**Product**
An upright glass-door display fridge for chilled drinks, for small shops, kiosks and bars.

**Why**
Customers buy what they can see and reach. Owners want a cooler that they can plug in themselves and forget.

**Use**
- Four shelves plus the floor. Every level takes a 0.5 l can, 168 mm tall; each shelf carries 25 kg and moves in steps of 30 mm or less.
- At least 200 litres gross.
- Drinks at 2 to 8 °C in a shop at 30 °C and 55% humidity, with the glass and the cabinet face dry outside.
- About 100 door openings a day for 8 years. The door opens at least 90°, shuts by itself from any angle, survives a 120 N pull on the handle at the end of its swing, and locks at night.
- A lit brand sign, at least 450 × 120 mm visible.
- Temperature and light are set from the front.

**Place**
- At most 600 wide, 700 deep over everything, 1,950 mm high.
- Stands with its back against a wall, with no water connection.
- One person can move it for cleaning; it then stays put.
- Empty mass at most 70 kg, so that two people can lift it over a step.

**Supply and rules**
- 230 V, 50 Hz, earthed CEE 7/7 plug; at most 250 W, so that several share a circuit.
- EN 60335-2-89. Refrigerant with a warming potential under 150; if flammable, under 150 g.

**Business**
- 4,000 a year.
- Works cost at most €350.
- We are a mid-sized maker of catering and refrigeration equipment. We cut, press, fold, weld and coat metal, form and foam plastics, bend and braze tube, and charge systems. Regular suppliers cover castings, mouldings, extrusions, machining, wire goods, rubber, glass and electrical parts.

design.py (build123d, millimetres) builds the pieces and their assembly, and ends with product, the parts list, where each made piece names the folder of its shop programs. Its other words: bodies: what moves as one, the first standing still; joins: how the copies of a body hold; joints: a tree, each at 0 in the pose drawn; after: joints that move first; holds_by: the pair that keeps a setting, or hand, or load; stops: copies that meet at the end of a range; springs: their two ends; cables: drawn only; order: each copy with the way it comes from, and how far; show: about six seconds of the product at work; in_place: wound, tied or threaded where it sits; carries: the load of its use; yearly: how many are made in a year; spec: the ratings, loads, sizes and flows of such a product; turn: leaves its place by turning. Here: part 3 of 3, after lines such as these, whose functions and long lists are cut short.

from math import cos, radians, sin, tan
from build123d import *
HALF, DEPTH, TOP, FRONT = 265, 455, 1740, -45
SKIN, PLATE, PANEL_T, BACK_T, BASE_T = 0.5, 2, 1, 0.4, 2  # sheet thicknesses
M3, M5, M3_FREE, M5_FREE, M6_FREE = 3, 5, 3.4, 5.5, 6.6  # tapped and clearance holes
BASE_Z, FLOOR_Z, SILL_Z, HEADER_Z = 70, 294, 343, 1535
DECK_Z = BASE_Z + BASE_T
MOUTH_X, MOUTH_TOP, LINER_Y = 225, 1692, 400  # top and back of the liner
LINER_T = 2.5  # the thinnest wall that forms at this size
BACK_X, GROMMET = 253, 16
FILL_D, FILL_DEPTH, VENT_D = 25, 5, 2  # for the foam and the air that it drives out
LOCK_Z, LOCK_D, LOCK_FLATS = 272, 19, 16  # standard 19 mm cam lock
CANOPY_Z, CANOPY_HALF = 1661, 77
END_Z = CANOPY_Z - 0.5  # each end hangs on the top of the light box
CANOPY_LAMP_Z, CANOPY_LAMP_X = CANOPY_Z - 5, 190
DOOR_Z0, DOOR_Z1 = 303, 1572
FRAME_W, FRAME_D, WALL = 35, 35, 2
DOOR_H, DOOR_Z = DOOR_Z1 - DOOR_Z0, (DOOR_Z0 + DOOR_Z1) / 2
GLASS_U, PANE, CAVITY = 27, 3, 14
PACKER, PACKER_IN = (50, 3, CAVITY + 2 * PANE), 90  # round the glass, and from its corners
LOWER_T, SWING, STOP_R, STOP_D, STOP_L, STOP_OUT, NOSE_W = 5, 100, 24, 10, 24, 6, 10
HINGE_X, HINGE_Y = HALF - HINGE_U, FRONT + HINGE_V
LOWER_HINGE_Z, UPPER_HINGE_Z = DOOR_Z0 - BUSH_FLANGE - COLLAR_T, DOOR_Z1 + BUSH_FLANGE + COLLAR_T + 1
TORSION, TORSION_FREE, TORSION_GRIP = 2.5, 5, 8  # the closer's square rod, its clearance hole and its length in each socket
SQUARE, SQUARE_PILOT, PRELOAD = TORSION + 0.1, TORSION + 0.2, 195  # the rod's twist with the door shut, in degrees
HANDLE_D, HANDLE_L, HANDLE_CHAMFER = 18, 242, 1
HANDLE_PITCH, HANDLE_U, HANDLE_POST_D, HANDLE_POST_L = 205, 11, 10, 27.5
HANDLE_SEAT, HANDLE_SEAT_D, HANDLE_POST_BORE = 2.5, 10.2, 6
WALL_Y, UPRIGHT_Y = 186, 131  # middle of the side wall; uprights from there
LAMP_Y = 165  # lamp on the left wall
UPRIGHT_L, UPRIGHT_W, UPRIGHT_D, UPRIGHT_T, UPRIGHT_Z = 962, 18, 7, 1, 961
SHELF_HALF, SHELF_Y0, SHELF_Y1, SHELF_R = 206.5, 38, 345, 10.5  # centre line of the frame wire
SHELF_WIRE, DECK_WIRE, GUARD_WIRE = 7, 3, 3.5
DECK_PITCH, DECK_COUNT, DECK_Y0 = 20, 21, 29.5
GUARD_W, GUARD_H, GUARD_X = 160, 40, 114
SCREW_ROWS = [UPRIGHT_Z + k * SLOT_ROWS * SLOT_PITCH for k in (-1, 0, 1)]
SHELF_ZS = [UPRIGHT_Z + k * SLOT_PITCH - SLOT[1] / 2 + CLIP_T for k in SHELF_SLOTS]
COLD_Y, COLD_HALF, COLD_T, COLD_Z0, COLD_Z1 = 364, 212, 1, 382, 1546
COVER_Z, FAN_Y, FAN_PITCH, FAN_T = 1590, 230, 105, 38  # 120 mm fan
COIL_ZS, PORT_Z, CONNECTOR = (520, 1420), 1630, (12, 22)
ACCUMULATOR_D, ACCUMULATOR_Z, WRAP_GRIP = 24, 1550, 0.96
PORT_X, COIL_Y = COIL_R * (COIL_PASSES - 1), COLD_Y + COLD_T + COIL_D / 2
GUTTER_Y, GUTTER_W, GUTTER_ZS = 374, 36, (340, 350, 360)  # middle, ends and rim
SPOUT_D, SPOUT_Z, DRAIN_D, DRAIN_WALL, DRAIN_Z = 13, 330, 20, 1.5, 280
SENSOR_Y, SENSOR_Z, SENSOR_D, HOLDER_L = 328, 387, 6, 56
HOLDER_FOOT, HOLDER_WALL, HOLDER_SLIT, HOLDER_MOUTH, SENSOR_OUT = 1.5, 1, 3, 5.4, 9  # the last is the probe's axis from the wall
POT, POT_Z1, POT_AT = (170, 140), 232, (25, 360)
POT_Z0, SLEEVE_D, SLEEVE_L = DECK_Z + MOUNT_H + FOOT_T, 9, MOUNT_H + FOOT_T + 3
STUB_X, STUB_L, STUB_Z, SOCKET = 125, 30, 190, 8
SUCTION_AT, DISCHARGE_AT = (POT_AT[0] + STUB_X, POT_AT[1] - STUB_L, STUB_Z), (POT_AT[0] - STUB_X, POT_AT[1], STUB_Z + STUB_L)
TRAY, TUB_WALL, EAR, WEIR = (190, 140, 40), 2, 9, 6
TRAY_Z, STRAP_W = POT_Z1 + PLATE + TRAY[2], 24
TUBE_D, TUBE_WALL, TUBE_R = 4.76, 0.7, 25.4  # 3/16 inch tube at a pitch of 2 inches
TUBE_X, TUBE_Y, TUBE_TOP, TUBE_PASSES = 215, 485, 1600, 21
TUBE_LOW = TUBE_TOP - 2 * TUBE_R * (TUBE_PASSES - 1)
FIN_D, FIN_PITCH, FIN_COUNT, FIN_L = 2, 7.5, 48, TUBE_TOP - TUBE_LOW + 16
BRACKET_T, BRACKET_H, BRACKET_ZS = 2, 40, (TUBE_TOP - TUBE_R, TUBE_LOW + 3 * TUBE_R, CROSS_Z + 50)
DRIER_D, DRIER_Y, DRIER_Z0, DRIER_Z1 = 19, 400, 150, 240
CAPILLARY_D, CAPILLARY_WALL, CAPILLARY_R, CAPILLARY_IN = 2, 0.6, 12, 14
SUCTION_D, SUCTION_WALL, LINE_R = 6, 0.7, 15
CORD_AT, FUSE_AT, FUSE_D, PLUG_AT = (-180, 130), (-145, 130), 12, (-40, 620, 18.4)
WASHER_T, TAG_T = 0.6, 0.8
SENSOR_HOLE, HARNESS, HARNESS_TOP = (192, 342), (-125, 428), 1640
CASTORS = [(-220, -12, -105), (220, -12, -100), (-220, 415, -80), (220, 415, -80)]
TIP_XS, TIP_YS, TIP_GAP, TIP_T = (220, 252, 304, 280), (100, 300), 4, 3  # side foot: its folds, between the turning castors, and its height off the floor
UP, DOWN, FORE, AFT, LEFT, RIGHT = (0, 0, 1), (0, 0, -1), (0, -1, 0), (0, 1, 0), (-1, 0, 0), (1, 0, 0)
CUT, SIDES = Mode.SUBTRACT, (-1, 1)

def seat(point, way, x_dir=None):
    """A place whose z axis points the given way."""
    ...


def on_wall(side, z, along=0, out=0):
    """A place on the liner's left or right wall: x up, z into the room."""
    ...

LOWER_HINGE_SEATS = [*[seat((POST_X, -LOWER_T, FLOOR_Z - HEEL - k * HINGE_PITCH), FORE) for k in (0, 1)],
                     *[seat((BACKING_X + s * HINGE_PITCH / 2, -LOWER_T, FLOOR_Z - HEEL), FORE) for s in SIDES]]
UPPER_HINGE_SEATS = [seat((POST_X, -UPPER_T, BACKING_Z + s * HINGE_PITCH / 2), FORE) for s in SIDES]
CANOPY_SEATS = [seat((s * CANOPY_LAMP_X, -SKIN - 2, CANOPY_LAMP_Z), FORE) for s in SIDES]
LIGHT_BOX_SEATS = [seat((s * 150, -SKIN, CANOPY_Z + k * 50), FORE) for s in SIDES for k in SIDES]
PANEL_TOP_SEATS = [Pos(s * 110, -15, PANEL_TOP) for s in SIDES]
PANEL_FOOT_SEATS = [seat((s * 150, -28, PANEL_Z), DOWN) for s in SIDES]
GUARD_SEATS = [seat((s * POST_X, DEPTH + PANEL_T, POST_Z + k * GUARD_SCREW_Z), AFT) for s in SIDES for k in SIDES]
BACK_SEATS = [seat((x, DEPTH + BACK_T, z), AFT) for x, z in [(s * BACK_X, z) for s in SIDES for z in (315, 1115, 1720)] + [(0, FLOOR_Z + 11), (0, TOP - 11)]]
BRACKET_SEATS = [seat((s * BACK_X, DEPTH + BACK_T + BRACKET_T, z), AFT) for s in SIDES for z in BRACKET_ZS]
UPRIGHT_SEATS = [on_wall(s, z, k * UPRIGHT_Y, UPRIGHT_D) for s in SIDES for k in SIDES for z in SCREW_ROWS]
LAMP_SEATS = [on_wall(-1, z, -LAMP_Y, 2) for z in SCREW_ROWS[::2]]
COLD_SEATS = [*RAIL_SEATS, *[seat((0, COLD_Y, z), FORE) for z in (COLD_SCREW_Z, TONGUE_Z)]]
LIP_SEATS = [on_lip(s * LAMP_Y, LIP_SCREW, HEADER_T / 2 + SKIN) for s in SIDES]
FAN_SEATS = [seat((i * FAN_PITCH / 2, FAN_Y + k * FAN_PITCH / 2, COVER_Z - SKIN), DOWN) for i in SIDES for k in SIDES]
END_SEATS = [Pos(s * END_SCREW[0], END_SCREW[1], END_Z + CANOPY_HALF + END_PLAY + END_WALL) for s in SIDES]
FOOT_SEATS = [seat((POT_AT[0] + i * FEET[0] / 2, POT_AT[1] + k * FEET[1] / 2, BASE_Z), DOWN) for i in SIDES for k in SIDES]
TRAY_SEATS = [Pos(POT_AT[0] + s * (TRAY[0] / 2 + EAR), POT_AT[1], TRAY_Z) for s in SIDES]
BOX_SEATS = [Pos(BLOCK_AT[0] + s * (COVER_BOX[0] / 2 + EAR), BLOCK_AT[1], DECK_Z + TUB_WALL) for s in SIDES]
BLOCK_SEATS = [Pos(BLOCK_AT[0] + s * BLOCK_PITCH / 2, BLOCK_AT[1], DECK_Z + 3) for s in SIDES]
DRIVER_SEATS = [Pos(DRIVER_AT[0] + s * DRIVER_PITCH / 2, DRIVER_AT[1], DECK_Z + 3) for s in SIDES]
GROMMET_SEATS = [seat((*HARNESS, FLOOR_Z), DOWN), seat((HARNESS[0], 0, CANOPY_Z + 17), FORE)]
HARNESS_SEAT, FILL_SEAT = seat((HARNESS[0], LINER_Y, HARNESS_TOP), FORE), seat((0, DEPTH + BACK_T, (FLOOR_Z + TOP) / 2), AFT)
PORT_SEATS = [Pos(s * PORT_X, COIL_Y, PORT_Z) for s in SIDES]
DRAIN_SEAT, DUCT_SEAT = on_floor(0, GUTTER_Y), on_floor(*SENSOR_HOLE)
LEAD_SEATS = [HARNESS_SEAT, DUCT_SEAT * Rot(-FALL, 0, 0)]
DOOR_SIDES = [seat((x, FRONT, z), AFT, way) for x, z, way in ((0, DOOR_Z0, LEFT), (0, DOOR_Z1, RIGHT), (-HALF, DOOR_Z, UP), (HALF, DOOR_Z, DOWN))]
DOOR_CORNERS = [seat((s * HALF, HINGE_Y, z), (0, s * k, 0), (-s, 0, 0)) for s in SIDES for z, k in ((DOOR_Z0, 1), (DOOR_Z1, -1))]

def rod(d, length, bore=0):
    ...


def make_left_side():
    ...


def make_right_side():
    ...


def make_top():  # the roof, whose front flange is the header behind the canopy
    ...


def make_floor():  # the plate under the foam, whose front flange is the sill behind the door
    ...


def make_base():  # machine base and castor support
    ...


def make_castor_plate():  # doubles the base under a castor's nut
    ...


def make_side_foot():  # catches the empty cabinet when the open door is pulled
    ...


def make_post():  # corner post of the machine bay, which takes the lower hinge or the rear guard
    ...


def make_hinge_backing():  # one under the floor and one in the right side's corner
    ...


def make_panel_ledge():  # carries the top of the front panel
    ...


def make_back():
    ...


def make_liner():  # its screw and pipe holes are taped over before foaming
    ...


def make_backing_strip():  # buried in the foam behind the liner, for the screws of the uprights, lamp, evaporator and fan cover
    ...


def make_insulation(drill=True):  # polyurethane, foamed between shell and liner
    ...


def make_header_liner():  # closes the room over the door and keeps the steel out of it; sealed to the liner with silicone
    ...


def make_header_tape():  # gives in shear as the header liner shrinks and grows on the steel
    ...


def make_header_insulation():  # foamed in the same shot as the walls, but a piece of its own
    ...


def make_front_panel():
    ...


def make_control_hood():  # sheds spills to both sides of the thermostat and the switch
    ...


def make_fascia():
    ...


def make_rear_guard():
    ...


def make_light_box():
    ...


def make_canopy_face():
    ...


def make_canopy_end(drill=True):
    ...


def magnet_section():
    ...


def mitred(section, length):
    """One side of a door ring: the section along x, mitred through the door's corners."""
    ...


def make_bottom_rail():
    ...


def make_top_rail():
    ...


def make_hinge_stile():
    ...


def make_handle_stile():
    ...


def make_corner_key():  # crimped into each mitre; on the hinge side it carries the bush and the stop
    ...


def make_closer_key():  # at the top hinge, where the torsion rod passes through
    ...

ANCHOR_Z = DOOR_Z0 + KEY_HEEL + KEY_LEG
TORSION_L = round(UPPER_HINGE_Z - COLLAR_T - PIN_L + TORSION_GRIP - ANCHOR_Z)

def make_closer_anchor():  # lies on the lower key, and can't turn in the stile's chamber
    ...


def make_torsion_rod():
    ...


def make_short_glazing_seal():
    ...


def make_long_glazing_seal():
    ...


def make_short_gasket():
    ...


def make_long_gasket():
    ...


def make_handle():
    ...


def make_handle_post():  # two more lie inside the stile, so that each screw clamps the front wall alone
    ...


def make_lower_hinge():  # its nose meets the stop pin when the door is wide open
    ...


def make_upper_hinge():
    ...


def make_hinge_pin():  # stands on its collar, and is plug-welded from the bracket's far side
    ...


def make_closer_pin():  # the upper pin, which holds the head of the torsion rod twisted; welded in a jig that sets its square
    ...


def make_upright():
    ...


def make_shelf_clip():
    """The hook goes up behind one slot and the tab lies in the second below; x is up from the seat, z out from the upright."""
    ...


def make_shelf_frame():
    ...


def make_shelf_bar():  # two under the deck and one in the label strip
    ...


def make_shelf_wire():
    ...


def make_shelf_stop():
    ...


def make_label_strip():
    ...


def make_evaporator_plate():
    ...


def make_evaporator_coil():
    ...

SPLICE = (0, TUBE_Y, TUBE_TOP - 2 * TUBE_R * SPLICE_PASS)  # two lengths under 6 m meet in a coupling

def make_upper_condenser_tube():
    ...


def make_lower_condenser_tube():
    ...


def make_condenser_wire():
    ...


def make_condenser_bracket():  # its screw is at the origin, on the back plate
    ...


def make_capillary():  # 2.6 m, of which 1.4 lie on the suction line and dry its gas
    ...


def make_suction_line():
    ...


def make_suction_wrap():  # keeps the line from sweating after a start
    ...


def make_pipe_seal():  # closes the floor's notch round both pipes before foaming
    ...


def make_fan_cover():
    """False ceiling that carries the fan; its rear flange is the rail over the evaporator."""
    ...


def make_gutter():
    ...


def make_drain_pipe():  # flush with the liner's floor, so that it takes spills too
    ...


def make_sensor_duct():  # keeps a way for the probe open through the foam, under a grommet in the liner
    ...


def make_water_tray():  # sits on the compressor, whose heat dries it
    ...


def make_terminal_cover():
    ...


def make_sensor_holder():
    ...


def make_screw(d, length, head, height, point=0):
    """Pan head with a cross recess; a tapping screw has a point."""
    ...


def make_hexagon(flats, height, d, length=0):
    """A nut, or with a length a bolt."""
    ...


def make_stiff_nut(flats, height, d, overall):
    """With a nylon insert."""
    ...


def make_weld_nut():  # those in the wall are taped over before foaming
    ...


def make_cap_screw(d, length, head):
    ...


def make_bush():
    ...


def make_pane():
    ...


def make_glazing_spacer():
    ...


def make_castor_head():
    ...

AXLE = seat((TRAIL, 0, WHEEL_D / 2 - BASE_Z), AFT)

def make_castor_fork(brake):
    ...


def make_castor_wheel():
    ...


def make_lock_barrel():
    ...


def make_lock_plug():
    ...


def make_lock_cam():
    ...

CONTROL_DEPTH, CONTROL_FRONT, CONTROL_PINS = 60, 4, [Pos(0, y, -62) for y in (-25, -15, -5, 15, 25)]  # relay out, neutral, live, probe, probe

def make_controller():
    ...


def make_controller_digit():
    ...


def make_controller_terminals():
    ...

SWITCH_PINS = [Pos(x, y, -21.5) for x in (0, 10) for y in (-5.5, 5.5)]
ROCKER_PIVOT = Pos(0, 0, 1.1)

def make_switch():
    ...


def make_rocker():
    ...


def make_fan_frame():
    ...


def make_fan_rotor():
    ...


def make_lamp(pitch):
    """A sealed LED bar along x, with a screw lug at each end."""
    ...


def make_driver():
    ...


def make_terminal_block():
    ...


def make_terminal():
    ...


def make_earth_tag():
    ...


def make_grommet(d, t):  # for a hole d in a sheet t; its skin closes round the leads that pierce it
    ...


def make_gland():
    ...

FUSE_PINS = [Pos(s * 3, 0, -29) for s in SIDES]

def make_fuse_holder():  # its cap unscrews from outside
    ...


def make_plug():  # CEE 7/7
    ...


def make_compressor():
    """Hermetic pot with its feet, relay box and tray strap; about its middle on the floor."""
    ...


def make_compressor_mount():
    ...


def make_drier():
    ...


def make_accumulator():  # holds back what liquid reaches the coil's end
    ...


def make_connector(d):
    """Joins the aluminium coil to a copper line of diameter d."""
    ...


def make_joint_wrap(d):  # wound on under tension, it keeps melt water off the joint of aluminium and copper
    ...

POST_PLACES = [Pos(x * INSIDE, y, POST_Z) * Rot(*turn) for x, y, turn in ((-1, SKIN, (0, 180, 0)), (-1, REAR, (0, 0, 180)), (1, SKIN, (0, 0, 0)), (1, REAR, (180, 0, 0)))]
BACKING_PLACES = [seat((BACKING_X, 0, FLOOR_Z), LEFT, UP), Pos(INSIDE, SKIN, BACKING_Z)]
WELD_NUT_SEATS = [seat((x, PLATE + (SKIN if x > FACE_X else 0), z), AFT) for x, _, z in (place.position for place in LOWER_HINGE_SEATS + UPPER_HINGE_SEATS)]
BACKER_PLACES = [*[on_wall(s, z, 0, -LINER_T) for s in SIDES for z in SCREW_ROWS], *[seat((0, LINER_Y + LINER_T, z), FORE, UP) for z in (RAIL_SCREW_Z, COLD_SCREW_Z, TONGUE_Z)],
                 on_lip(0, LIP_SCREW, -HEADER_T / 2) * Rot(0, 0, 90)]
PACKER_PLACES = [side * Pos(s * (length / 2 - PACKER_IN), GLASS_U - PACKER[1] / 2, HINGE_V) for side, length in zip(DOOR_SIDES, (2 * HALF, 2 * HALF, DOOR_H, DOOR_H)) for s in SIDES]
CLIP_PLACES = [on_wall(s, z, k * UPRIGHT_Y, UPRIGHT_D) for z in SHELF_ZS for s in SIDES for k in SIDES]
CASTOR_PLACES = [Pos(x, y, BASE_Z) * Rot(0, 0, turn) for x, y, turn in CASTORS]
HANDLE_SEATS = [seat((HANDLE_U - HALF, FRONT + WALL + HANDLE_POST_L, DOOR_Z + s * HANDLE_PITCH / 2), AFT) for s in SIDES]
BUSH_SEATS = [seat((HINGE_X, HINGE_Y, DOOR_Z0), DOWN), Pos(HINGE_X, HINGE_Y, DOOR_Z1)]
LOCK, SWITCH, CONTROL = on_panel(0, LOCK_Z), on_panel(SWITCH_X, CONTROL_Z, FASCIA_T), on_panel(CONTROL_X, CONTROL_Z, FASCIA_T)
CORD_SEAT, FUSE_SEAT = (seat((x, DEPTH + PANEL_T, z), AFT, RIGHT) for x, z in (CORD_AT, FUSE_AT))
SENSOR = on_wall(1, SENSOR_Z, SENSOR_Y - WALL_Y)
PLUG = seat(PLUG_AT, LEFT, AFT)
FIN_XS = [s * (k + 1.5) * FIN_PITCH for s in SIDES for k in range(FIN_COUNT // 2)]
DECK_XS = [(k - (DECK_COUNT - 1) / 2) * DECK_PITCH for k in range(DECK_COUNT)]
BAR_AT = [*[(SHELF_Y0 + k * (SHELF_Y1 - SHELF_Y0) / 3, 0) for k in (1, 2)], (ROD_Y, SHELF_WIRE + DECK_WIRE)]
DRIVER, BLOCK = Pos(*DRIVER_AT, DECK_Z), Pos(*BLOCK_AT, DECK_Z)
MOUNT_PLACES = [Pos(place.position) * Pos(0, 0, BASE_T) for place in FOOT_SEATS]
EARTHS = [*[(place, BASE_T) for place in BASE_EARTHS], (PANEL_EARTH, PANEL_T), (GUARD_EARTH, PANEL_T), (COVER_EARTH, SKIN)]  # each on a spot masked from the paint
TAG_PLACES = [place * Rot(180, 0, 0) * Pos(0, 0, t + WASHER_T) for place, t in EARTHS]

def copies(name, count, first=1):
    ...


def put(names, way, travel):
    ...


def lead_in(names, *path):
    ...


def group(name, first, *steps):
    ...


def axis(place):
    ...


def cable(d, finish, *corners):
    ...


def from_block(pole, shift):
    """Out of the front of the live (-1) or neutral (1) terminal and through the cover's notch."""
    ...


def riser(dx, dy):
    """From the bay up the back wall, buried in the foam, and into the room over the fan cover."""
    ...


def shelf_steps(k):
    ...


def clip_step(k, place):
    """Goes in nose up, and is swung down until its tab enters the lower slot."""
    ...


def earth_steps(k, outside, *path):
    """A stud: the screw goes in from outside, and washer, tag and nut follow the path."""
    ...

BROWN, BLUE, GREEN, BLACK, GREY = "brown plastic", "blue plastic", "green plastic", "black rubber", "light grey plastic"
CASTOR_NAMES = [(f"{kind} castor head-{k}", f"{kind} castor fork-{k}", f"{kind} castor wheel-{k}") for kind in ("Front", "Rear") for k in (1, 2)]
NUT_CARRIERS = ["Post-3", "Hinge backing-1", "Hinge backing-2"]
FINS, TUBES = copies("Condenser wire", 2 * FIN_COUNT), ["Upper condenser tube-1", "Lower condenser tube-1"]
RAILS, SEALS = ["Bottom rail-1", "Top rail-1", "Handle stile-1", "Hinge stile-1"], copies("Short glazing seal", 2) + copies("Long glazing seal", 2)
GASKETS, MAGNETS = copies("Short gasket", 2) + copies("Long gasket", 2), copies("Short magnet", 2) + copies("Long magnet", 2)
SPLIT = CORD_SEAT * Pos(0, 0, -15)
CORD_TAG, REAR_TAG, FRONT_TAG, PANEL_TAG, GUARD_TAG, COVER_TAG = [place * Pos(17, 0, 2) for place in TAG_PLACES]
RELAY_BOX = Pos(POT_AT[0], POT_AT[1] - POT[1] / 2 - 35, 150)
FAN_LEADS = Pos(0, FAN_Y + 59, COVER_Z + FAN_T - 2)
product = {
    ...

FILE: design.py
    "joints": [
        {"name": "lock", "type": "hinge", "on": "frame", "moves": "cam", "at": LOCK.position, "axis": FORE, "range": [0, 90]},
        {"name": "door", "type": "hinge", "on": "frame", "moves": "door", "at": [HINGE_X, HINGE_Y, DOOR_Z0], "axis": UP, "range": [0, SWING], "after": {"lock": 90},
         "holds_by": "hand"},  # let go, the torsion rod shuts it; then the gasket's magnets hold it to the steel face too
        {"name": "lamps", "type": "hinge", "on": "frame", "moves": "rocker", "at": (SWITCH * ROCKER_PIVOT).position, "axis": LEFT, "range": [0, 16]},
        {"name": "fan", "type": "hinge", "on": "frame", "moves": "rotor", "at": [0, FAN_Y, COVER_Z], "axis": DOWN},  # clockwise from above, it blows upward
        *[{"name": f"swivel {k}", "type": "hinge", "on": "frame", "moves": f"fork {k}", "at": place.position, "axis": UP} for k, place in enumerate(CASTOR_PLACES, 1)],
        *[{"name": f"axle {k}", "type": "hinge", "on": f"fork {k}", "moves": f"wheel {k}", "at": (place * AXLE).position, "axis": axis(place * AXLE)} for k, place in enumerate(CASTOR_PLACES, 1)],
    ],
    "stops": [{"joint": "door", "at": SWING, "between": ["Stop pin-1", "Lower hinge-1"]}, {"joint": "door", "at": 0, "between": ["Long gasket-1", "Left side-1"]}],
    "springs": [{"copy": "Torsion rod-1", "from": ["frame", [HINGE_X + TORSION / 2, HINGE_Y, ANCHOR_Z + TORSION_L]], "to": ["door", [HINGE_X + TORSION / 2, HINGE_Y, ANCHOR_Z]]}],

    "cables": [
        # cord, and its cores to the fuse, the terminal block and the first earth stud
        cable(7.2, BLACK, PLUG * Pos(0, 0, 62), (CORD_AT[0] + 20, 600, 8), CORD_SEAT * Pos(0, 15, 85), CORD_SEAT * Pos(0, 0, 25), SPLIT),
        cable(2.4, BROWN, SPLIT, SPLIT * Pos(12, 0, -35), FUSE_SEAT * FUSE_PINS[0] * Pos(0, 0, -15), FUSE_SEAT * FUSE_PINS[0]),
        cable(2.4, BROWN, FUSE_SEAT * FUSE_PINS[1], FUSE_SEAT * FUSE_PINS[1] * Pos(0, 0, -40), BLOCK * Pos(-14, 50, 5), BLOCK * Pos(-7, 8, 6)),
        cable(2.4, BLUE, SPLIT, BLOCK * Pos(-14, 80, 20), BLOCK * Pos(7, 45, 5), BLOCK * Pos(7, 8, 6)),
        cable(2.4, GREEN, SPLIT, SPLIT * Pos(0, 0, -25), SPLIT * Pos(0, -75, -95), CORD_TAG * Pos(25, 0, 20), CORD_TAG),  # a loop, so that it is the last to go taut if the cord slips
        # earth from the base to the front panel and the rear guard
        cable(2.4, GREEN, FRONT_TAG, FRONT_TAG * Pos(15, -10, 30), PANEL_TAG * Pos(25, 0, 25), PANEL_TAG),
        cable(2.4, GREEN, REAR_TAG, REAR_TAG * Pos(20, 0, 15), GUARD_TAG * Pos(15, 0, 30), GUARD_TAG),
        # thermostat, compressor and sensor
        cable(2.4, BROWN, *from_block(-1, -6), CONTROL * CONTROL_PINS[2] * Pos(0, 0, -25), CONTROL * CONTROL_PINS[2]),
        cable(2.4, BLUE, *from_block(1, -3), CONTROL * CONTROL_PINS[1] * Pos(0, 0, -25), CONTROL * CONTROL_PINS[1]),
        cable(2.4, BROWN, CONTROL * CONTROL_PINS[0], CONTROL * CONTROL_PINS[0] * Pos(0, 0, -60), RELAY_BOX * Pos(10, -30), RELAY_BOX * Pos(10, 0)),
        cable(2.4, BLUE, *from_block(1, 9), (-40, 110, 100), RELAY_BOX * Pos(0, -30), RELAY_BOX),
        cable(2.4, GREEN, FRONT_TAG, FRONT_TAG * Pos(15, -20, 15), RELAY_BOX * Pos(-30, -30), RELAY_BOX * Pos(-10, 0)),
        *[cable(1.8, BLACK, SENSOR * Pos(-20, s, SENSOR_OUT), DUCT_SEAT * Pos(s, 0, 10), (SENSOR_HOLE[0] + s, SENSOR_HOLE[1], DRAIN_Z - 4),
                (190 + s, 200, 260), CONTROL * pin * Pos(30, 0, -50), CONTROL * pin) for s, pin in zip(SIDES, CONTROL_PINS[3:])],
        # fan, whose leads end in push-on receptacles
        *[cable(2, colour, *from_block(pole, 3 * pole), (-60, 110 + 3 * pole, 130), *riser(3 * pole, 2), FAN_LEADS * Pos(2 * pole, 30), FAN_LEADS * Pos(2 * pole, 0))
          for pole, colour in zip(SIDES, (BROWN, BLUE))],
        cable(2, GREEN, REAR_TAG, REAR_TAG * Pos(20, 0, 30), *riser(0, 3.5), COVER_TAG * Pos(30, 0, 15), COVER_TAG),
        cable(2, GREEN, COVER_TAG, COVER_TAG * Pos(25, -10, 15), FAN_LEADS * Pos(-40, 30), FAN_LEADS * Pos(-40, 0)),
        # switch, driver and lamps, into which the leads plug
        *[cable(2.4, colour, *from_block(pole, 1.5 + 1.5 * pole), SWITCH * pin * Pos(-20, 0, -60), SWITCH * pin) for pole, colour, pin in zip(SIDES, (BROWN, BLUE), SWITCH_PINS)],
        *[cable(2.4, colour, SWITCH * pin, SWITCH * pin * Pos(0, 0, -70), DRIVER * Pos(-75, 2 * s, 20), DRIVER * Pos(-50, 2 * s, 16)) for s, colour, pin in zip(SIDES, (BROWN, BLUE), SWITCH_PINS[2:])],
        *[cable(1.6, "white plastic", DRIVER * Pos(50, s, 16), DRIVER * Pos(80, s, 30), DRIVER * Pos(60, 60, 120), *riser(s, -1), *[place * Pos(s, 0) for place in way])
          for s in SIDES for way in ([GROMMET_SEATS[1] * Pos(0, 0, -70), GROMMET_SEATS[1] * Pos(0, 0, 6), seat((HARNESS[0] + 30, -6, CANOPY_LAMP_Z + 7), FORE)],
                                     [on_wall(-1, COVER_Z + 20, -100, 5), on_wall(-1, HEADER_Z - 20, -100, 4), on_wall(-1, SCREW_ROWS[2] + 8, -LAMP_Y, 2)])],
    ],
    "order": [
        *[group(name, carrier, put(copies("Weld nut", 2, 2 * k + 1), AFT, 60)) for k, (name, carrier) in enumerate(zip(("hinge post", "lower backing", "upper backing"), NUT_CARRIERS))],
        group("right side", "Right side-1", put("@upper backing", LEFT, 60)),
        group("base", "Base-1", put(copies("Castor plate", 4), UP, 40), put("Side foot-1", DOWN, 40)),
        {"put": ["Left side-1"]}, put("Post-1, Post-2", RIGHT, 60), put("@base", DOWN, 40), put("@hinge post", UP, 40), put("Post-4", UP, 40), put("Floor-1, Top-1", RIGHT, 60),
        put("Panel ledge-1", FORE, 50), put("@lower backing", FORE, 60), put("@right side", RIGHT, 60),  # then the shell is coated
        lead_in("Grommet-1", (0, 0, -10), (0, 150, 0)), put("Grommet-2", FORE, 60),
        group("header", "Header liner-1", put("Backing strip-10", UP, 200), put("Header tape-1", FORE, 20)), put("@header", AFT, 480),
        group("return line", "Suction line-1", put("Capillary-1", RIGHT, 20)),
        group("liner", "Liner-1", put(copies("Backing strip", 3), LEFT, 30), put(copies("Backing strip", 3, 4), RIGHT, 30), put(copies("Backing strip", 3, 7), AFT, 30),
              put("Liner grommet-1", FORE, 420), lead_in("Liner grommet-2", (0, 0, 20), (0, -400, 0)), lead_in("@return line", (0, 0, 48), (0, 320, 0))),
        put("@liner", AFT, 480), lead_in("Drain pipe-1", (0, 0, 80), (0, -450, 0)), lead_in("Sensor duct-1", (0, 0, -60), (-100, 0, 0), (0, 220, 0)),
        {"put": ["Pipe seal-1"], "in_place": "wound"}, put("Back-1", AFT, 30), put(copies("Back screw", 8), AFT, 30),
        # after the leads are laid, the foam is shot through the port in the back; the cabinet in its jig is the mould
        *[{"put": [name], "in_place": "poured"} for name in ("Insulation-1", "Header insulation-1")], put("Foam plug-1", AFT, 20),
        *[put(list(names), DOWN, 30) for names in CASTOR_NAMES], *[lead_in(f"Castor nut-{k}", (0, 0, 25), (-x / 4, 0, 0), (0, -y - 80, 0)) for k, (x, y, _) in enumerate(CASTORS, 1)],
        lead_in("Terminal block-1, Terminal-1, Terminal-2", (0, 0, 25), (0, -250, 0)), lead_in("LED driver-1", (0, 0, 25), (0, -320, 0)),
        *[step for k in (1, 2, 3) for step in earth_steps(k, DOWN, (0, 0, 45), (0, -320, 0))],
        lead_in(copies("Bay screw", 4), (0, 0, 45), (0, -320, 0)), lead_in("Terminal cover-1", (0, 0, 25), (0, -250, 0)), lead_in(copies("Bay screw", 2, 5), (0, 0, 45), (0, -250, 0)),
        group("compressor", ", ".join(["Compressor-1", *copies("Compressor mount", 4), *copies("Mount sleeve", 4)]), put("Water tray-1", UP, 50),
              put(copies("Tray screw", 2), UP, 20), put(copies("Tray nut", 2), DOWN, 15)),
        put("@compressor", AFT, 260), put(copies("Compressor bolt", 4), DOWN, 40),
        *[lead_in(copies(f"Compressor {part}", 2, 2 + s), (0, 0, 16), (40 * s, 0, 0), (0, 220, 0)) for part in ("washer", "nut") for s in SIDES],
        group("evaporator", "Evaporator coil-1", put("Accumulator-1", UP, 20), put("Inlet connector-1, Outlet connector-1", UP, 20), put("Evaporator plate-1", FORE, 30),
              put(copies("Evaporator spacer", 5), AFT, 40)),
        # it is tilted in through the door and raised onto the two copper ends, which are crimped in the open, before the fan cover goes in
        {"put": ["@evaporator"], "turn": {"at": [0, COIL_Y - 250, PORT_Z + 2], "axis": LEFT, "angle": 27}, "path": [(0, -450, 0)]}, put(copies("Evaporator screw", 2, 4), FORE, 60),
        *[{"put": [name], "in_place": "wound"} for name in ("Inlet wrap-1", "Outlet wrap-1")], lead_in("Gutter-1", (0, 0, 16), (0, -450, 0)),
        group("fan", "Fan cover-1", put("Fan frame-1, Fan rotor-1", UP, 30), put(copies("Fan screw", 4), DOWN, 100), put(copies("Fan nut", 4), UP, 20), *earth_steps(6, DOWN, (0, 0, 20))),
        lead_in("@fan", (0, 0, -110), (0, -420, 0)), put(copies("Evaporator screw", 3), FORE, 60), put(copies("Cover screw", 2), axis(LIP_SEATS[0]), 20),
        group("condenser", TUBES[0], lead_in("Coupling-1", (-20, 0, 0), (0, 30, 0)), lead_in(TUBES[1], (-SOCKET - 1, 0, 0), (0, 30, 0)),
              put(FINS[:FIN_COUNT], FORE, 60), put(FINS[FIN_COUNT:], AFT, 20), put(copies("Condenser bracket", 6), FORE, 60), put("Drier-1", DOWN, 20)),
        lead_in("@condenser", (0, 0, CAPILLARY_IN + 2), (0, 180, 0)), put(copies("Bracket screw", 6), AFT, 50),  # then evacuated and charged
        {"put": ["Suction wrap-1"], "in_place": "wound"},
        group("guard", "Rear guard-1", put("Cord gland-1", AFT, 20), put("Gland nut-1", FORE, 20), put("Fuse holder-1", AFT, 40), put("Fuse nut-1", FORE, 40), *earth_steps(5, AFT, (0, -20, 0))),
        put("@guard", AFT, 120), put(copies("Guard screw", 4), AFT, 20), put("Plug-1", UP, 50),
        *[group(f"upright {k + 1}", f"Upright-{k + 1}", put(copies("Upright spacer", 3, 3 * k + 1), -axis(UPRIGHT_SEATS[3 * k]), 20)) for k in range(4)],
        lead_in("@upright 1, @upright 2, Side lamp-1", (20, 0, 0), (0, -400, 0)), put([*copies("Upright screw", 6), *copies("Lamp screw", 2)], axis(on_wall(-1, 0)), 30),
        lead_in("@upright 3, @upright 4, Sensor holder-1", (-20, 0, 0), (0, -400, 0)), put([*copies("Upright screw", 6, 7), "Sensor-1"], axis(on_wall(1, 0)), 30),
        *[clip_step(k, place) for k, place in enumerate(CLIP_PLACES)][::-1], *[step for k in range(len(SHELF_ZS)) for step in shelf_steps(k)],
        group("lower hinge", "Lower hinge-1", put("Hinge pin-1", UP, 20)), put("@lower hinge", FORE, 60), put(copies("Hinge screw", 4), FORE, 60),
        group("panel", "Front panel-1", put("Control hood-1", AFT, 60), put("Fascia-1", FORE, 10), put("Controller-1, Controller digit-1, Controller terminals-1", FORE, 80),
              put("Lamp switch-1, Rocker-1", FORE, 40), put("Lock barrel-1, Lock plug-1", FORE, 40), put("Lock nut-1", AFT, 60), put("Lock cam-1", DOWN, 30),
              *earth_steps(4, UP, (0, 0, -20), (0, 60, 0))),
        put("@panel", FORE, 100), put(copies("Panel screw", 2), UP, 20), put(copies("Panel foot screw", 2), DOWN, 20),
        *[group(name, gasket, put(magnet, side.x_axis.direction, DOOR_H)) for name, gasket, magnet, side in zip(("foot", "head", "left", "right"), GASKETS, MAGNETS, DOOR_SIDES)],
        group("gasket", "@foot, @head", put("@left", LEFT, 30), put("@right", RIGHT, 30)),
        group("bottom rail", RAILS[0], put("Corner key-1", LEFT, 80), put("Corner key-3", RIGHT, 80)),
        group("top rail", RAILS[1], put("Corner key-2", LEFT, 80), put("Closer key-1", RIGHT, 80)),
        group("door", "Pane-1, Pane-2, Glazing spacer-1", *[put(copies("Glazing packer", 2, 2 * k + 1), -side.y_axis.direction, 20) for k, side in enumerate(DOOR_SIDES)],
              *[put(seal, -side.y_axis.direction, 60) for seal, side in zip(SEALS, DOOR_SIDES)], put(RAILS[2], LEFT, 60), put(RAILS[3], RIGHT, 60),
              put("Closer anchor-1", DOWN, 80), put("@bottom rail", DOWN, 80), put("Torsion rod-1", UP, DOOR_H), put("@top rail", UP, 80),
              put("Hinge bush-1, Stop pin-1", DOWN, 30), put("Hinge bush-2", UP, 30), put(copies("Handle post", 2), FORE, 20), put("Handle-1", FORE, 20),
              put(copies("Handle post", 2, 3), AFT, 40), put(copies("Handle washer", 2), AFT, 20), put(copies("Handle screw", 2), AFT, 80), put("@gasket", AFT, 20)),
        lead_in("@door", (0, 0, 16), (0, -100, 0)),
        # the upper hinge is set on the rod pointing outward, and swung round the front by the preload to wind it; here it goes straight on
        group("upper hinge", "Upper hinge-1", put("Closer pin-1", DOWN, 20)), lead_in("@upper hinge", (0, 0, 16), (0, -60, 0)), put(copies("Hinge screw", 2, 5), FORE, 60),
        put("Light box-1", FORE, 60), put(copies("Light box screw", 4), FORE, 70), put("Canopy lamp-1", FORE, 70), put(copies("Canopy screw", 2), FORE, 70), put("Canopy face-1", RIGHT, 540),
        put("Canopy end-1", LEFT, 30), put("Canopy end-2", RIGHT, 30), put(copies("End screw", 2), UP, 20),
    ],
    "carries": [{"on": copies("Shelf wire", DECK_COUNT, k * DECK_COUNT + 1), "newtons": 300} for k in range(len(SHELF_ZS))],
    "show": [{"move": {"lamps": 16}, "seconds": 0.4}, {"light": True, "seconds": 0.5}, {"move": {"lock": 90}, "seconds": 0.7}, {"move": {"door": 95, "fan": 720}, "seconds": 2},
             {"move": {"fan": 1080}, "seconds": 0.8, "steady": True}, {"move": {"door": 0, "fan": 1800}, "seconds": 1.6}],
    "spec": {"size": [HALF + TIP_XS[2], None, TOP], "volts": 230, "watts": 180,
             "loads": [{"joint": "door", "newtons": 135}],
             "flows": [{"of": "refrigerant R600a", "bar": 10, "in": DISCHARGE_AT, "out": SUCTION_AT, "bore": 0.6},
                       {"of": "water", "bar": 0, "in": [100, GUTTER_Y, GUTTER_ZS[2] - 4], "out": [0, GUTTER_Y, DRAIN_Z + 2], "bore": 8}]},
}

if __name__ == "__main__":
    post, backing, backer, upright, clip, key, bush = (
        make_post(), make_hinge_backing(), make_backing_strip(), make_upright(), make_shelf_clip(), make_corner_key(), make_bush())
    frame, bar, wire, stop, label = make_shelf_frame(), make_shelf_bar(), make_shelf_wire(), make_shelf_stop(), make_label_strip()
    fin, bracket, end, handle_post, pane = make_condenser_wire(), make_condenser_bracket(), make_canopy_end(), make_handle_post(), make_pane()
    short_seal, long_seal, short_gasket, long_gasket = make_short_glazing_seal(), make_long_glazing_seal(), make_short_gasket(), make_long_gasket()
    short_magnet, long_magnet = mitred(magnet_section(), 2 * HALF), mitred(magnet_section(), DOOR_H)
    head, braked_fork, plain_fork, wheel = make_castor_head(), make_castor_fork(True), make_castor_fork(False), make_castor_wheel()
    castor_plate = make_castor_plate()
    mount, grommet, spacer, terminal = make_compressor_mount(), make_grommet(GROMMET, SKIN), rod(10, LINER_Y - COLD_Y - COLD_T, 4.3), make_terminal()
    m3, m4, m5_short, m5 = make_screw(3, 6, 5.6, 2.4), make_screw(4, 45, 8, 3.1), make_screw(5, 10, 9.5, 3.7), make_screw(5, 12, 9.5, 3.7)
    m5_long, bolt, weld_nut, earth_nut = make_cap_screw(5, 65, 8.5), make_hexagon(10, 4, 6, 35), make_weld_nut(), make_hexagon(8, 4.7, M5)
    short, medium, long = (make_screw(3.5, length, 6.6, 2.9, 2.8) for length in (9.5, 16, 45))
    nut4, nut5, nut6, nut10 = (make_stiff_nut(*sizes) for sizes in ((7, 3.2, 4, 5), (8, 4.7, 5, 6.2), (10, 5.2, 6, 7), (16, 8.4, 10, 11.4)))
    washer, washer6, tag = rod(10, WASHER_T, 5.3), rod(18, 1.6, 6.4), make_earth_tag()
    liner_grommet = make_grommet(GROMMET, LINER_T)
    sleeve, upright_spacer, packer = rod(SLEEVE_D, SLEEVE_L, 6.4), rod(13, UPRIGHT_D - UPRIGHT_T, 4.3), Box(*PACKER)
    assembly = Compound(children=[
        Location() * make_left_side(),  # Left side-1
        Location() * make_right_side(),  # Right side-1
        Location() * make_top(),  # Top-1

        Location() * make_floor(),  # Floor-1
        Location() * make_base(),  # Base-1
        *[Pos(x, y, DECK_Z) * castor_plate for x, y, _ in CASTORS],  # Castor plate
        Location() * make_side_foot(),  # Side foot-1
        Location() * make_back(),  # Back-1
        *[place * post for place in POST_PLACES],  # Post
        *[place * backing for place in BACKING_PLACES],  # Hinge backing
        *[place * weld_nut for place in WELD_NUT_SEATS],  # Weld nut
        Location() * make_panel_ledge(),  # Panel ledge-1
        *[place * short for place in BACK_SEATS],  # Back screw
        Location() * make_liner(),  # Liner-1
        *[place * backer for place in BACKER_PLACES],  # Backing strip
        Location() * make_insulation(),  # Insulation-1
        Location() * make_header_insulation(),  # Header insulation-1
        Location() * make_header_liner(),  # Header liner-1
        Location() * make_header_tape(),  # Header tape-1
        *[place * grommet for place in GROMMET_SEATS],  # Grommet
        *[place * liner_grommet for place in LEAD_SEATS],  # Liner grommet

        FILL_SEAT * make_grommet(FILL_D, BACK_T),  # Foam plug-1
        *[place * head for place in CASTOR_PLACES[:2]],  # Front castor head
        *[place * braked_fork for place in CASTOR_PLACES[:2]],  # Front castor fork
        *[place * wheel for place in CASTOR_PLACES[:2]],  # Front castor wheel
        *[place * head for place in CASTOR_PLACES[2:]],  # Rear castor head
        *[place * plain_fork for place in CASTOR_PLACES[2:]],  # Rear castor fork
        *[place * wheel for place in CASTOR_PLACES[2:]],  # Rear castor wheel
        *[Pos(x, y, DECK_Z + PLATE) * nut10 for x, y, _ in CASTORS],  # Castor nut
        Location() * make_front_panel(),  # Front panel-1
        Location() * make_control_hood(),  # Control hood-1
        *[place * short for place in PANEL_TOP_SEATS],  # Panel screw
        *[place * m3 for place in PANEL_FOOT_SEATS],  # Panel foot screw
        seat((0, FRONT, 0), FORE, RIGHT) * make_fascia(),  # Fascia-1
        CONTROL * make_controller(),  # Controller-1
        CONTROL * make_controller_digit(),  # Controller digit-1
        CONTROL * make_controller_terminals(),  # Controller terminals-1
        SWITCH * make_switch(),  # Lamp switch-1
        SWITCH * ROCKER_PIVOT * make_rocker(),  # Rocker-1
        LOCK * make_lock_barrel(),  # Lock barrel-1
        LOCK * make_lock_plug(),  # Lock plug-1
        LOCK * make_lock_cam(),  # Lock cam-1
        LOCK * Pos(0, 0, -PANEL_T - 3) * make_hexagon(22, 3, LOCK_D),  # Lock nut-1
        Location() * make_rear_guard(),  # Rear guard-1
        *[place * short for place in GUARD_SEATS],  # Guard screw
        CORD_SEAT * make_gland(),  # Cord gland-1
        CORD_SEAT * Pos(0, 0, -PANEL_T - 5) * make_hexagon(22, 5, 16),  # Gland nut-1
        FUSE_SEAT * make_fuse_holder(),  # Fuse holder-1
        FUSE_SEAT * Pos(0, 0, -PANEL_T - 3) * make_hexagon(15, 3, FUSE_D),  # Fuse nut-1
        PLUG * make_plug(),  # Plug-1
        Location() * make_light_box(),  # Light box-1
        *[place * short for place in LIGHT_BOX_SEATS],  # Light box screw
        Pos(0, 0, CANOPY_Z) * make_canopy_face(),  # Canopy face-1
        *[Pos(s * HALF, 0, END_Z) * Rot(0, 90 - 90 * s, 0) * end for s in SIDES],  # Canopy end
        *[place * short for place in END_SEATS],  # End screw
        seat((0, -SKIN, CANOPY_LAMP_Z), FORE, RIGHT) * make_lamp(2 * CANOPY_LAMP_X),  # Canopy lamp-1
        *[place * short for place in CANOPY_SEATS],  # Canopy screw
        DOOR_SIDES[0] * make_bottom_rail(),  # Bottom rail-1
        DOOR_SIDES[1] * make_top_rail(),  # Top rail-1
        DOOR_SIDES[2] * make_handle_stile(),  # Handle stile-1
        DOOR_SIDES[3] * make_hinge_stile(),  # Hinge stile-1
        *[place * key for place in DOOR_CORNERS[:3]],  # Corner key
        DOOR_CORNERS[3] * make_closer_key(),  # Closer key-1
        Pos(HINGE_X, HINGE_Y, ANCHOR_Z) * make_closer_anchor(),  # Closer anchor-1
        Pos(HINGE_X, HINGE_Y, ANCHOR_Z) * make_torsion_rod(),  # Torsion rod-1
        *[place * short_seal for place in DOOR_SIDES[:2]],  # Short glazing seal
        *[place * long_seal for place in DOOR_SIDES[2:]],  # Long glazing seal
        *[place * short_gasket for place in DOOR_SIDES[:2]],  # Short gasket
        *[place * long_gasket for place in DOOR_SIDES[2:]],  # Long gasket
        *[place * short_magnet for place in DOOR_SIDES[:2]],  # Short magnet
        *[place * long_magnet for place in DOOR_SIDES[2:]],  # Long magnet
        *[Pos(0, HINGE_Y + s * (CAVITY + PANE) / 2, DOOR_Z) * pane for s in SIDES],  # Pane
        Pos(0, HINGE_Y, DOOR_Z) * make_glazing_spacer(),  # Glazing spacer-1
        *[place * packer for place in PACKER_PLACES],  # Glazing packer
        Pos(HANDLE_U - HALF, FRONT - HANDLE_POST_L + HANDLE_SEAT - HANDLE_D / 2, DOOR_Z) * make_handle(),  # Handle-1
        *[place * Pos(0, 0, -back) * handle_post for back in (WALL + 2 * HANDLE_POST_L, HANDLE_POST_L) for place in HANDLE_SEATS],  # Handle post
        *[place * washer for place in HANDLE_SEATS],  # Handle washer
        *[place * Pos(0, 0, WASHER_T) * m5_long for place in HANDLE_SEATS],  # Handle screw
        *[place * bush for place in BUSH_SEATS],  # Hinge bush
        Pos(HINGE_X - STOP_R, HINGE_Y, DOOR_Z0 - STOP_OUT) * rod(STOP_D, STOP_L),  # Stop pin-1
        Location() * make_lower_hinge(),  # Lower hinge-1
        Location() * make_upper_hinge(),  # Upper hinge-1
        Pos(HINGE_X, HINGE_Y, LOWER_HINGE_Z) * make_hinge_pin(),  # Hinge pin-1
        seat((HINGE_X, HINGE_Y, UPPER_HINGE_Z), DOWN, RIGHT) * Rot(0, 0, PRELOAD) * make_closer_pin(),  # Closer pin-1
        *[place * m5 for place in LOWER_HINGE_SEATS + UPPER_HINGE_SEATS],  # Hinge screw
        *[on_wall(s, UPRIGHT_Z, k * UPRIGHT_Y) * upright for s in SIDES for k in SIDES],  # Upright
        *[place * Pos(0, 0, -UPRIGHT_D) * upright_spacer for place in UPRIGHT_SEATS],  # Upright spacer
        *[place * medium for place in UPRIGHT_SEATS],  # Upright screw
        *[place * clip for place in CLIP_PLACES],  # Shelf clip
        *[Pos(0, 0, z) * frame for z in SHELF_ZS],  # Shelf frame
        *[seat((SHELF_WIRE / 2 - SHELF_HALF, y, z + up + SHELF_WIRE / 2), RIGHT, DOWN if up else UP) * bar for z in SHELF_ZS for y, up in BAR_AT],  # Shelf bar
        *[seat((x, DECK_Y0, z + SHELF_WIRE + DECK_WIRE / 2), AFT) * wire for z in SHELF_ZS for x in DECK_XS],  # Shelf wire
        *[Pos(s * GUARD_X, SHELF_Y1 + (SHELF_WIRE + GUARD_WIRE) / 2, z) * stop for z in SHELF_ZS for s in SIDES],  # Shelf stop
        *[Pos(0, 0, z) * label for z in SHELF_ZS],  # Label strip
        on_wall(-1, UPRIGHT_Z, -LAMP_Y) * make_lamp(SCREW_ROWS[2] - SCREW_ROWS[0]),  # Side lamp-1
        *[place * short for place in LAMP_SEATS],  # Lamp screw
        SENSOR * make_sensor_holder(),  # Sensor holder-1
        SENSOR * seat((-20, 0, SENSOR_OUT), RIGHT) * rod(SENSOR_D, 40),  # Sensor-1
        Pos(*SENSOR_HOLE, DRAIN_Z) * make_sensor_duct(),  # Sensor duct-1
        Location() * make_evaporator_plate(),  # Evaporator plate-1
        Location() * make_evaporator_coil(),  # Evaporator coil-1
        *[seat((place.position.X, COLD_Y + COLD_T, place.position.Z), AFT) * spacer for place in COLD_SEATS],  # Evaporator spacer
        *[place * long for place in COLD_SEATS],  # Evaporator screw
        Location() * make_fan_cover(),  # Fan cover-1
        *[place * short for place in LIP_SEATS],  # Cover screw
        Pos(0, FAN_Y, COVER_Z) * make_fan_frame(),  # Fan frame-1
        Pos(0, FAN_Y, COVER_Z) * make_fan_rotor(),  # Fan rotor-1
        *[place * m4 for place in FAN_SEATS],  # Fan screw
        *[Pos(0, 0, SKIN + FAN_T) * Pos(place.position) * nut4 for place in FAN_SEATS],  # Fan nut
        Pos(0, GUTTER_Y) * make_gutter(),  # Gutter-1
        Pos(0, GUTTER_Y, DRAIN_Z) * make_drain_pipe(),  # Drain pipe-1
        Pos(*POT_AT) * make_compressor(),  # Compressor-1
        *[place * mount for place in MOUNT_PLACES],  # Compressor mount
        *[place * sleeve for place in MOUNT_PLACES],  # Mount sleeve
        *[place * bolt for place in FOOT_SEATS],  # Compressor bolt
        *[place * Pos(0, 0, SLEEVE_L) * washer6 for place in MOUNT_PLACES],  # Compressor washer
        *[place * Pos(0, 0, SLEEVE_L + 1.6) * nut6 for place in MOUNT_PLACES],  # Compressor nut
        Pos(*POT_AT, TRAY_Z) * make_water_tray(),  # Water tray-1
        *[place * m5 for place in TRAY_SEATS],  # Tray screw
        *[place * Rot(180, 0, 0) * Pos(0, 0, TUB_WALL + PLATE) * nut5 for place in TRAY_SEATS],  # Tray nut
        Location() * make_upper_condenser_tube(),  # Upper condenser tube-1
        Location() * make_lower_condenser_tube(),  # Lower condenser tube-1
        seat(SPLICE, RIGHT) * Pos(0, 0, -SOCKET) * rod(TUBE_D + 1.6, 2 * SOCKET, TUBE_D + 0.16),  # Coupling-1
        *[Pos(x, TUBE_Y + s * (TUBE_D + FIN_D) / 2, (TUBE_TOP + TUBE_LOW - FIN_L) / 2) * fin for s in SIDES for x in FIN_XS],  # Condenser wire
        *[Pos(s * BACK_X, DEPTH + BACK_T, z) * Rot(0, 90 - 90 * s, 0) * bracket for s in SIDES for z in BRACKET_ZS],  # Condenser bracket
        *[place * short for place in BRACKET_SEATS],  # Bracket screw
        Pos(TUBE_X, DRIER_Y, DRIER_Z0) * make_drier(),  # Drier-1
        Location() * make_capillary(),  # Capillary-1
        PORT_SEATS[0] * make_connector(CAPILLARY_D),  # Inlet connector-1
        PORT_SEATS[1] * make_connector(SUCTION_D),  # Outlet connector-1

        Pos(PORT_X, COIL_Y, ACCUMULATOR_Z) * make_accumulator(),  # Accumulator-1
        PORT_SEATS[0] * make_joint_wrap(CAPILLARY_D),  # Inlet wrap-1
        PORT_SEATS[1] * make_joint_wrap(SUCTION_D),  # Outlet wrap-1
        Location() * make_pipe_seal(),  # Pipe seal-1
        Location() * make_suction_line(),  # Suction line-1
        Location() * make_suction_wrap(),  # Suction wrap-1
        BLOCK * make_terminal_block(),  # Terminal block-1
        *[BLOCK * Pos(7 * s, 0, 6) * terminal for s in SIDES],  # Terminal
        BLOCK * Rot(180, 0, 0) * make_terminal_cover(),  # Terminal cover-1
        DRIVER * make_driver(),  # LED driver-1
        *[place * m3 for place in BLOCK_SEATS + DRIVER_SEATS + BOX_SEATS],  # Bay screw
        *[place * m5_short for place, _ in EARTHS],  # Earth screw
        *[place * Pos(0, 0, -WASHER_T) * washer for place in TAG_PLACES],  # Earth washer
        *[place * tag for place in TAG_PLACES],  # Earth tag
        *[place * Pos(0, 0, TAG_T) * earth_nut for place in TAG_PLACES],  # Earth nut
    ])
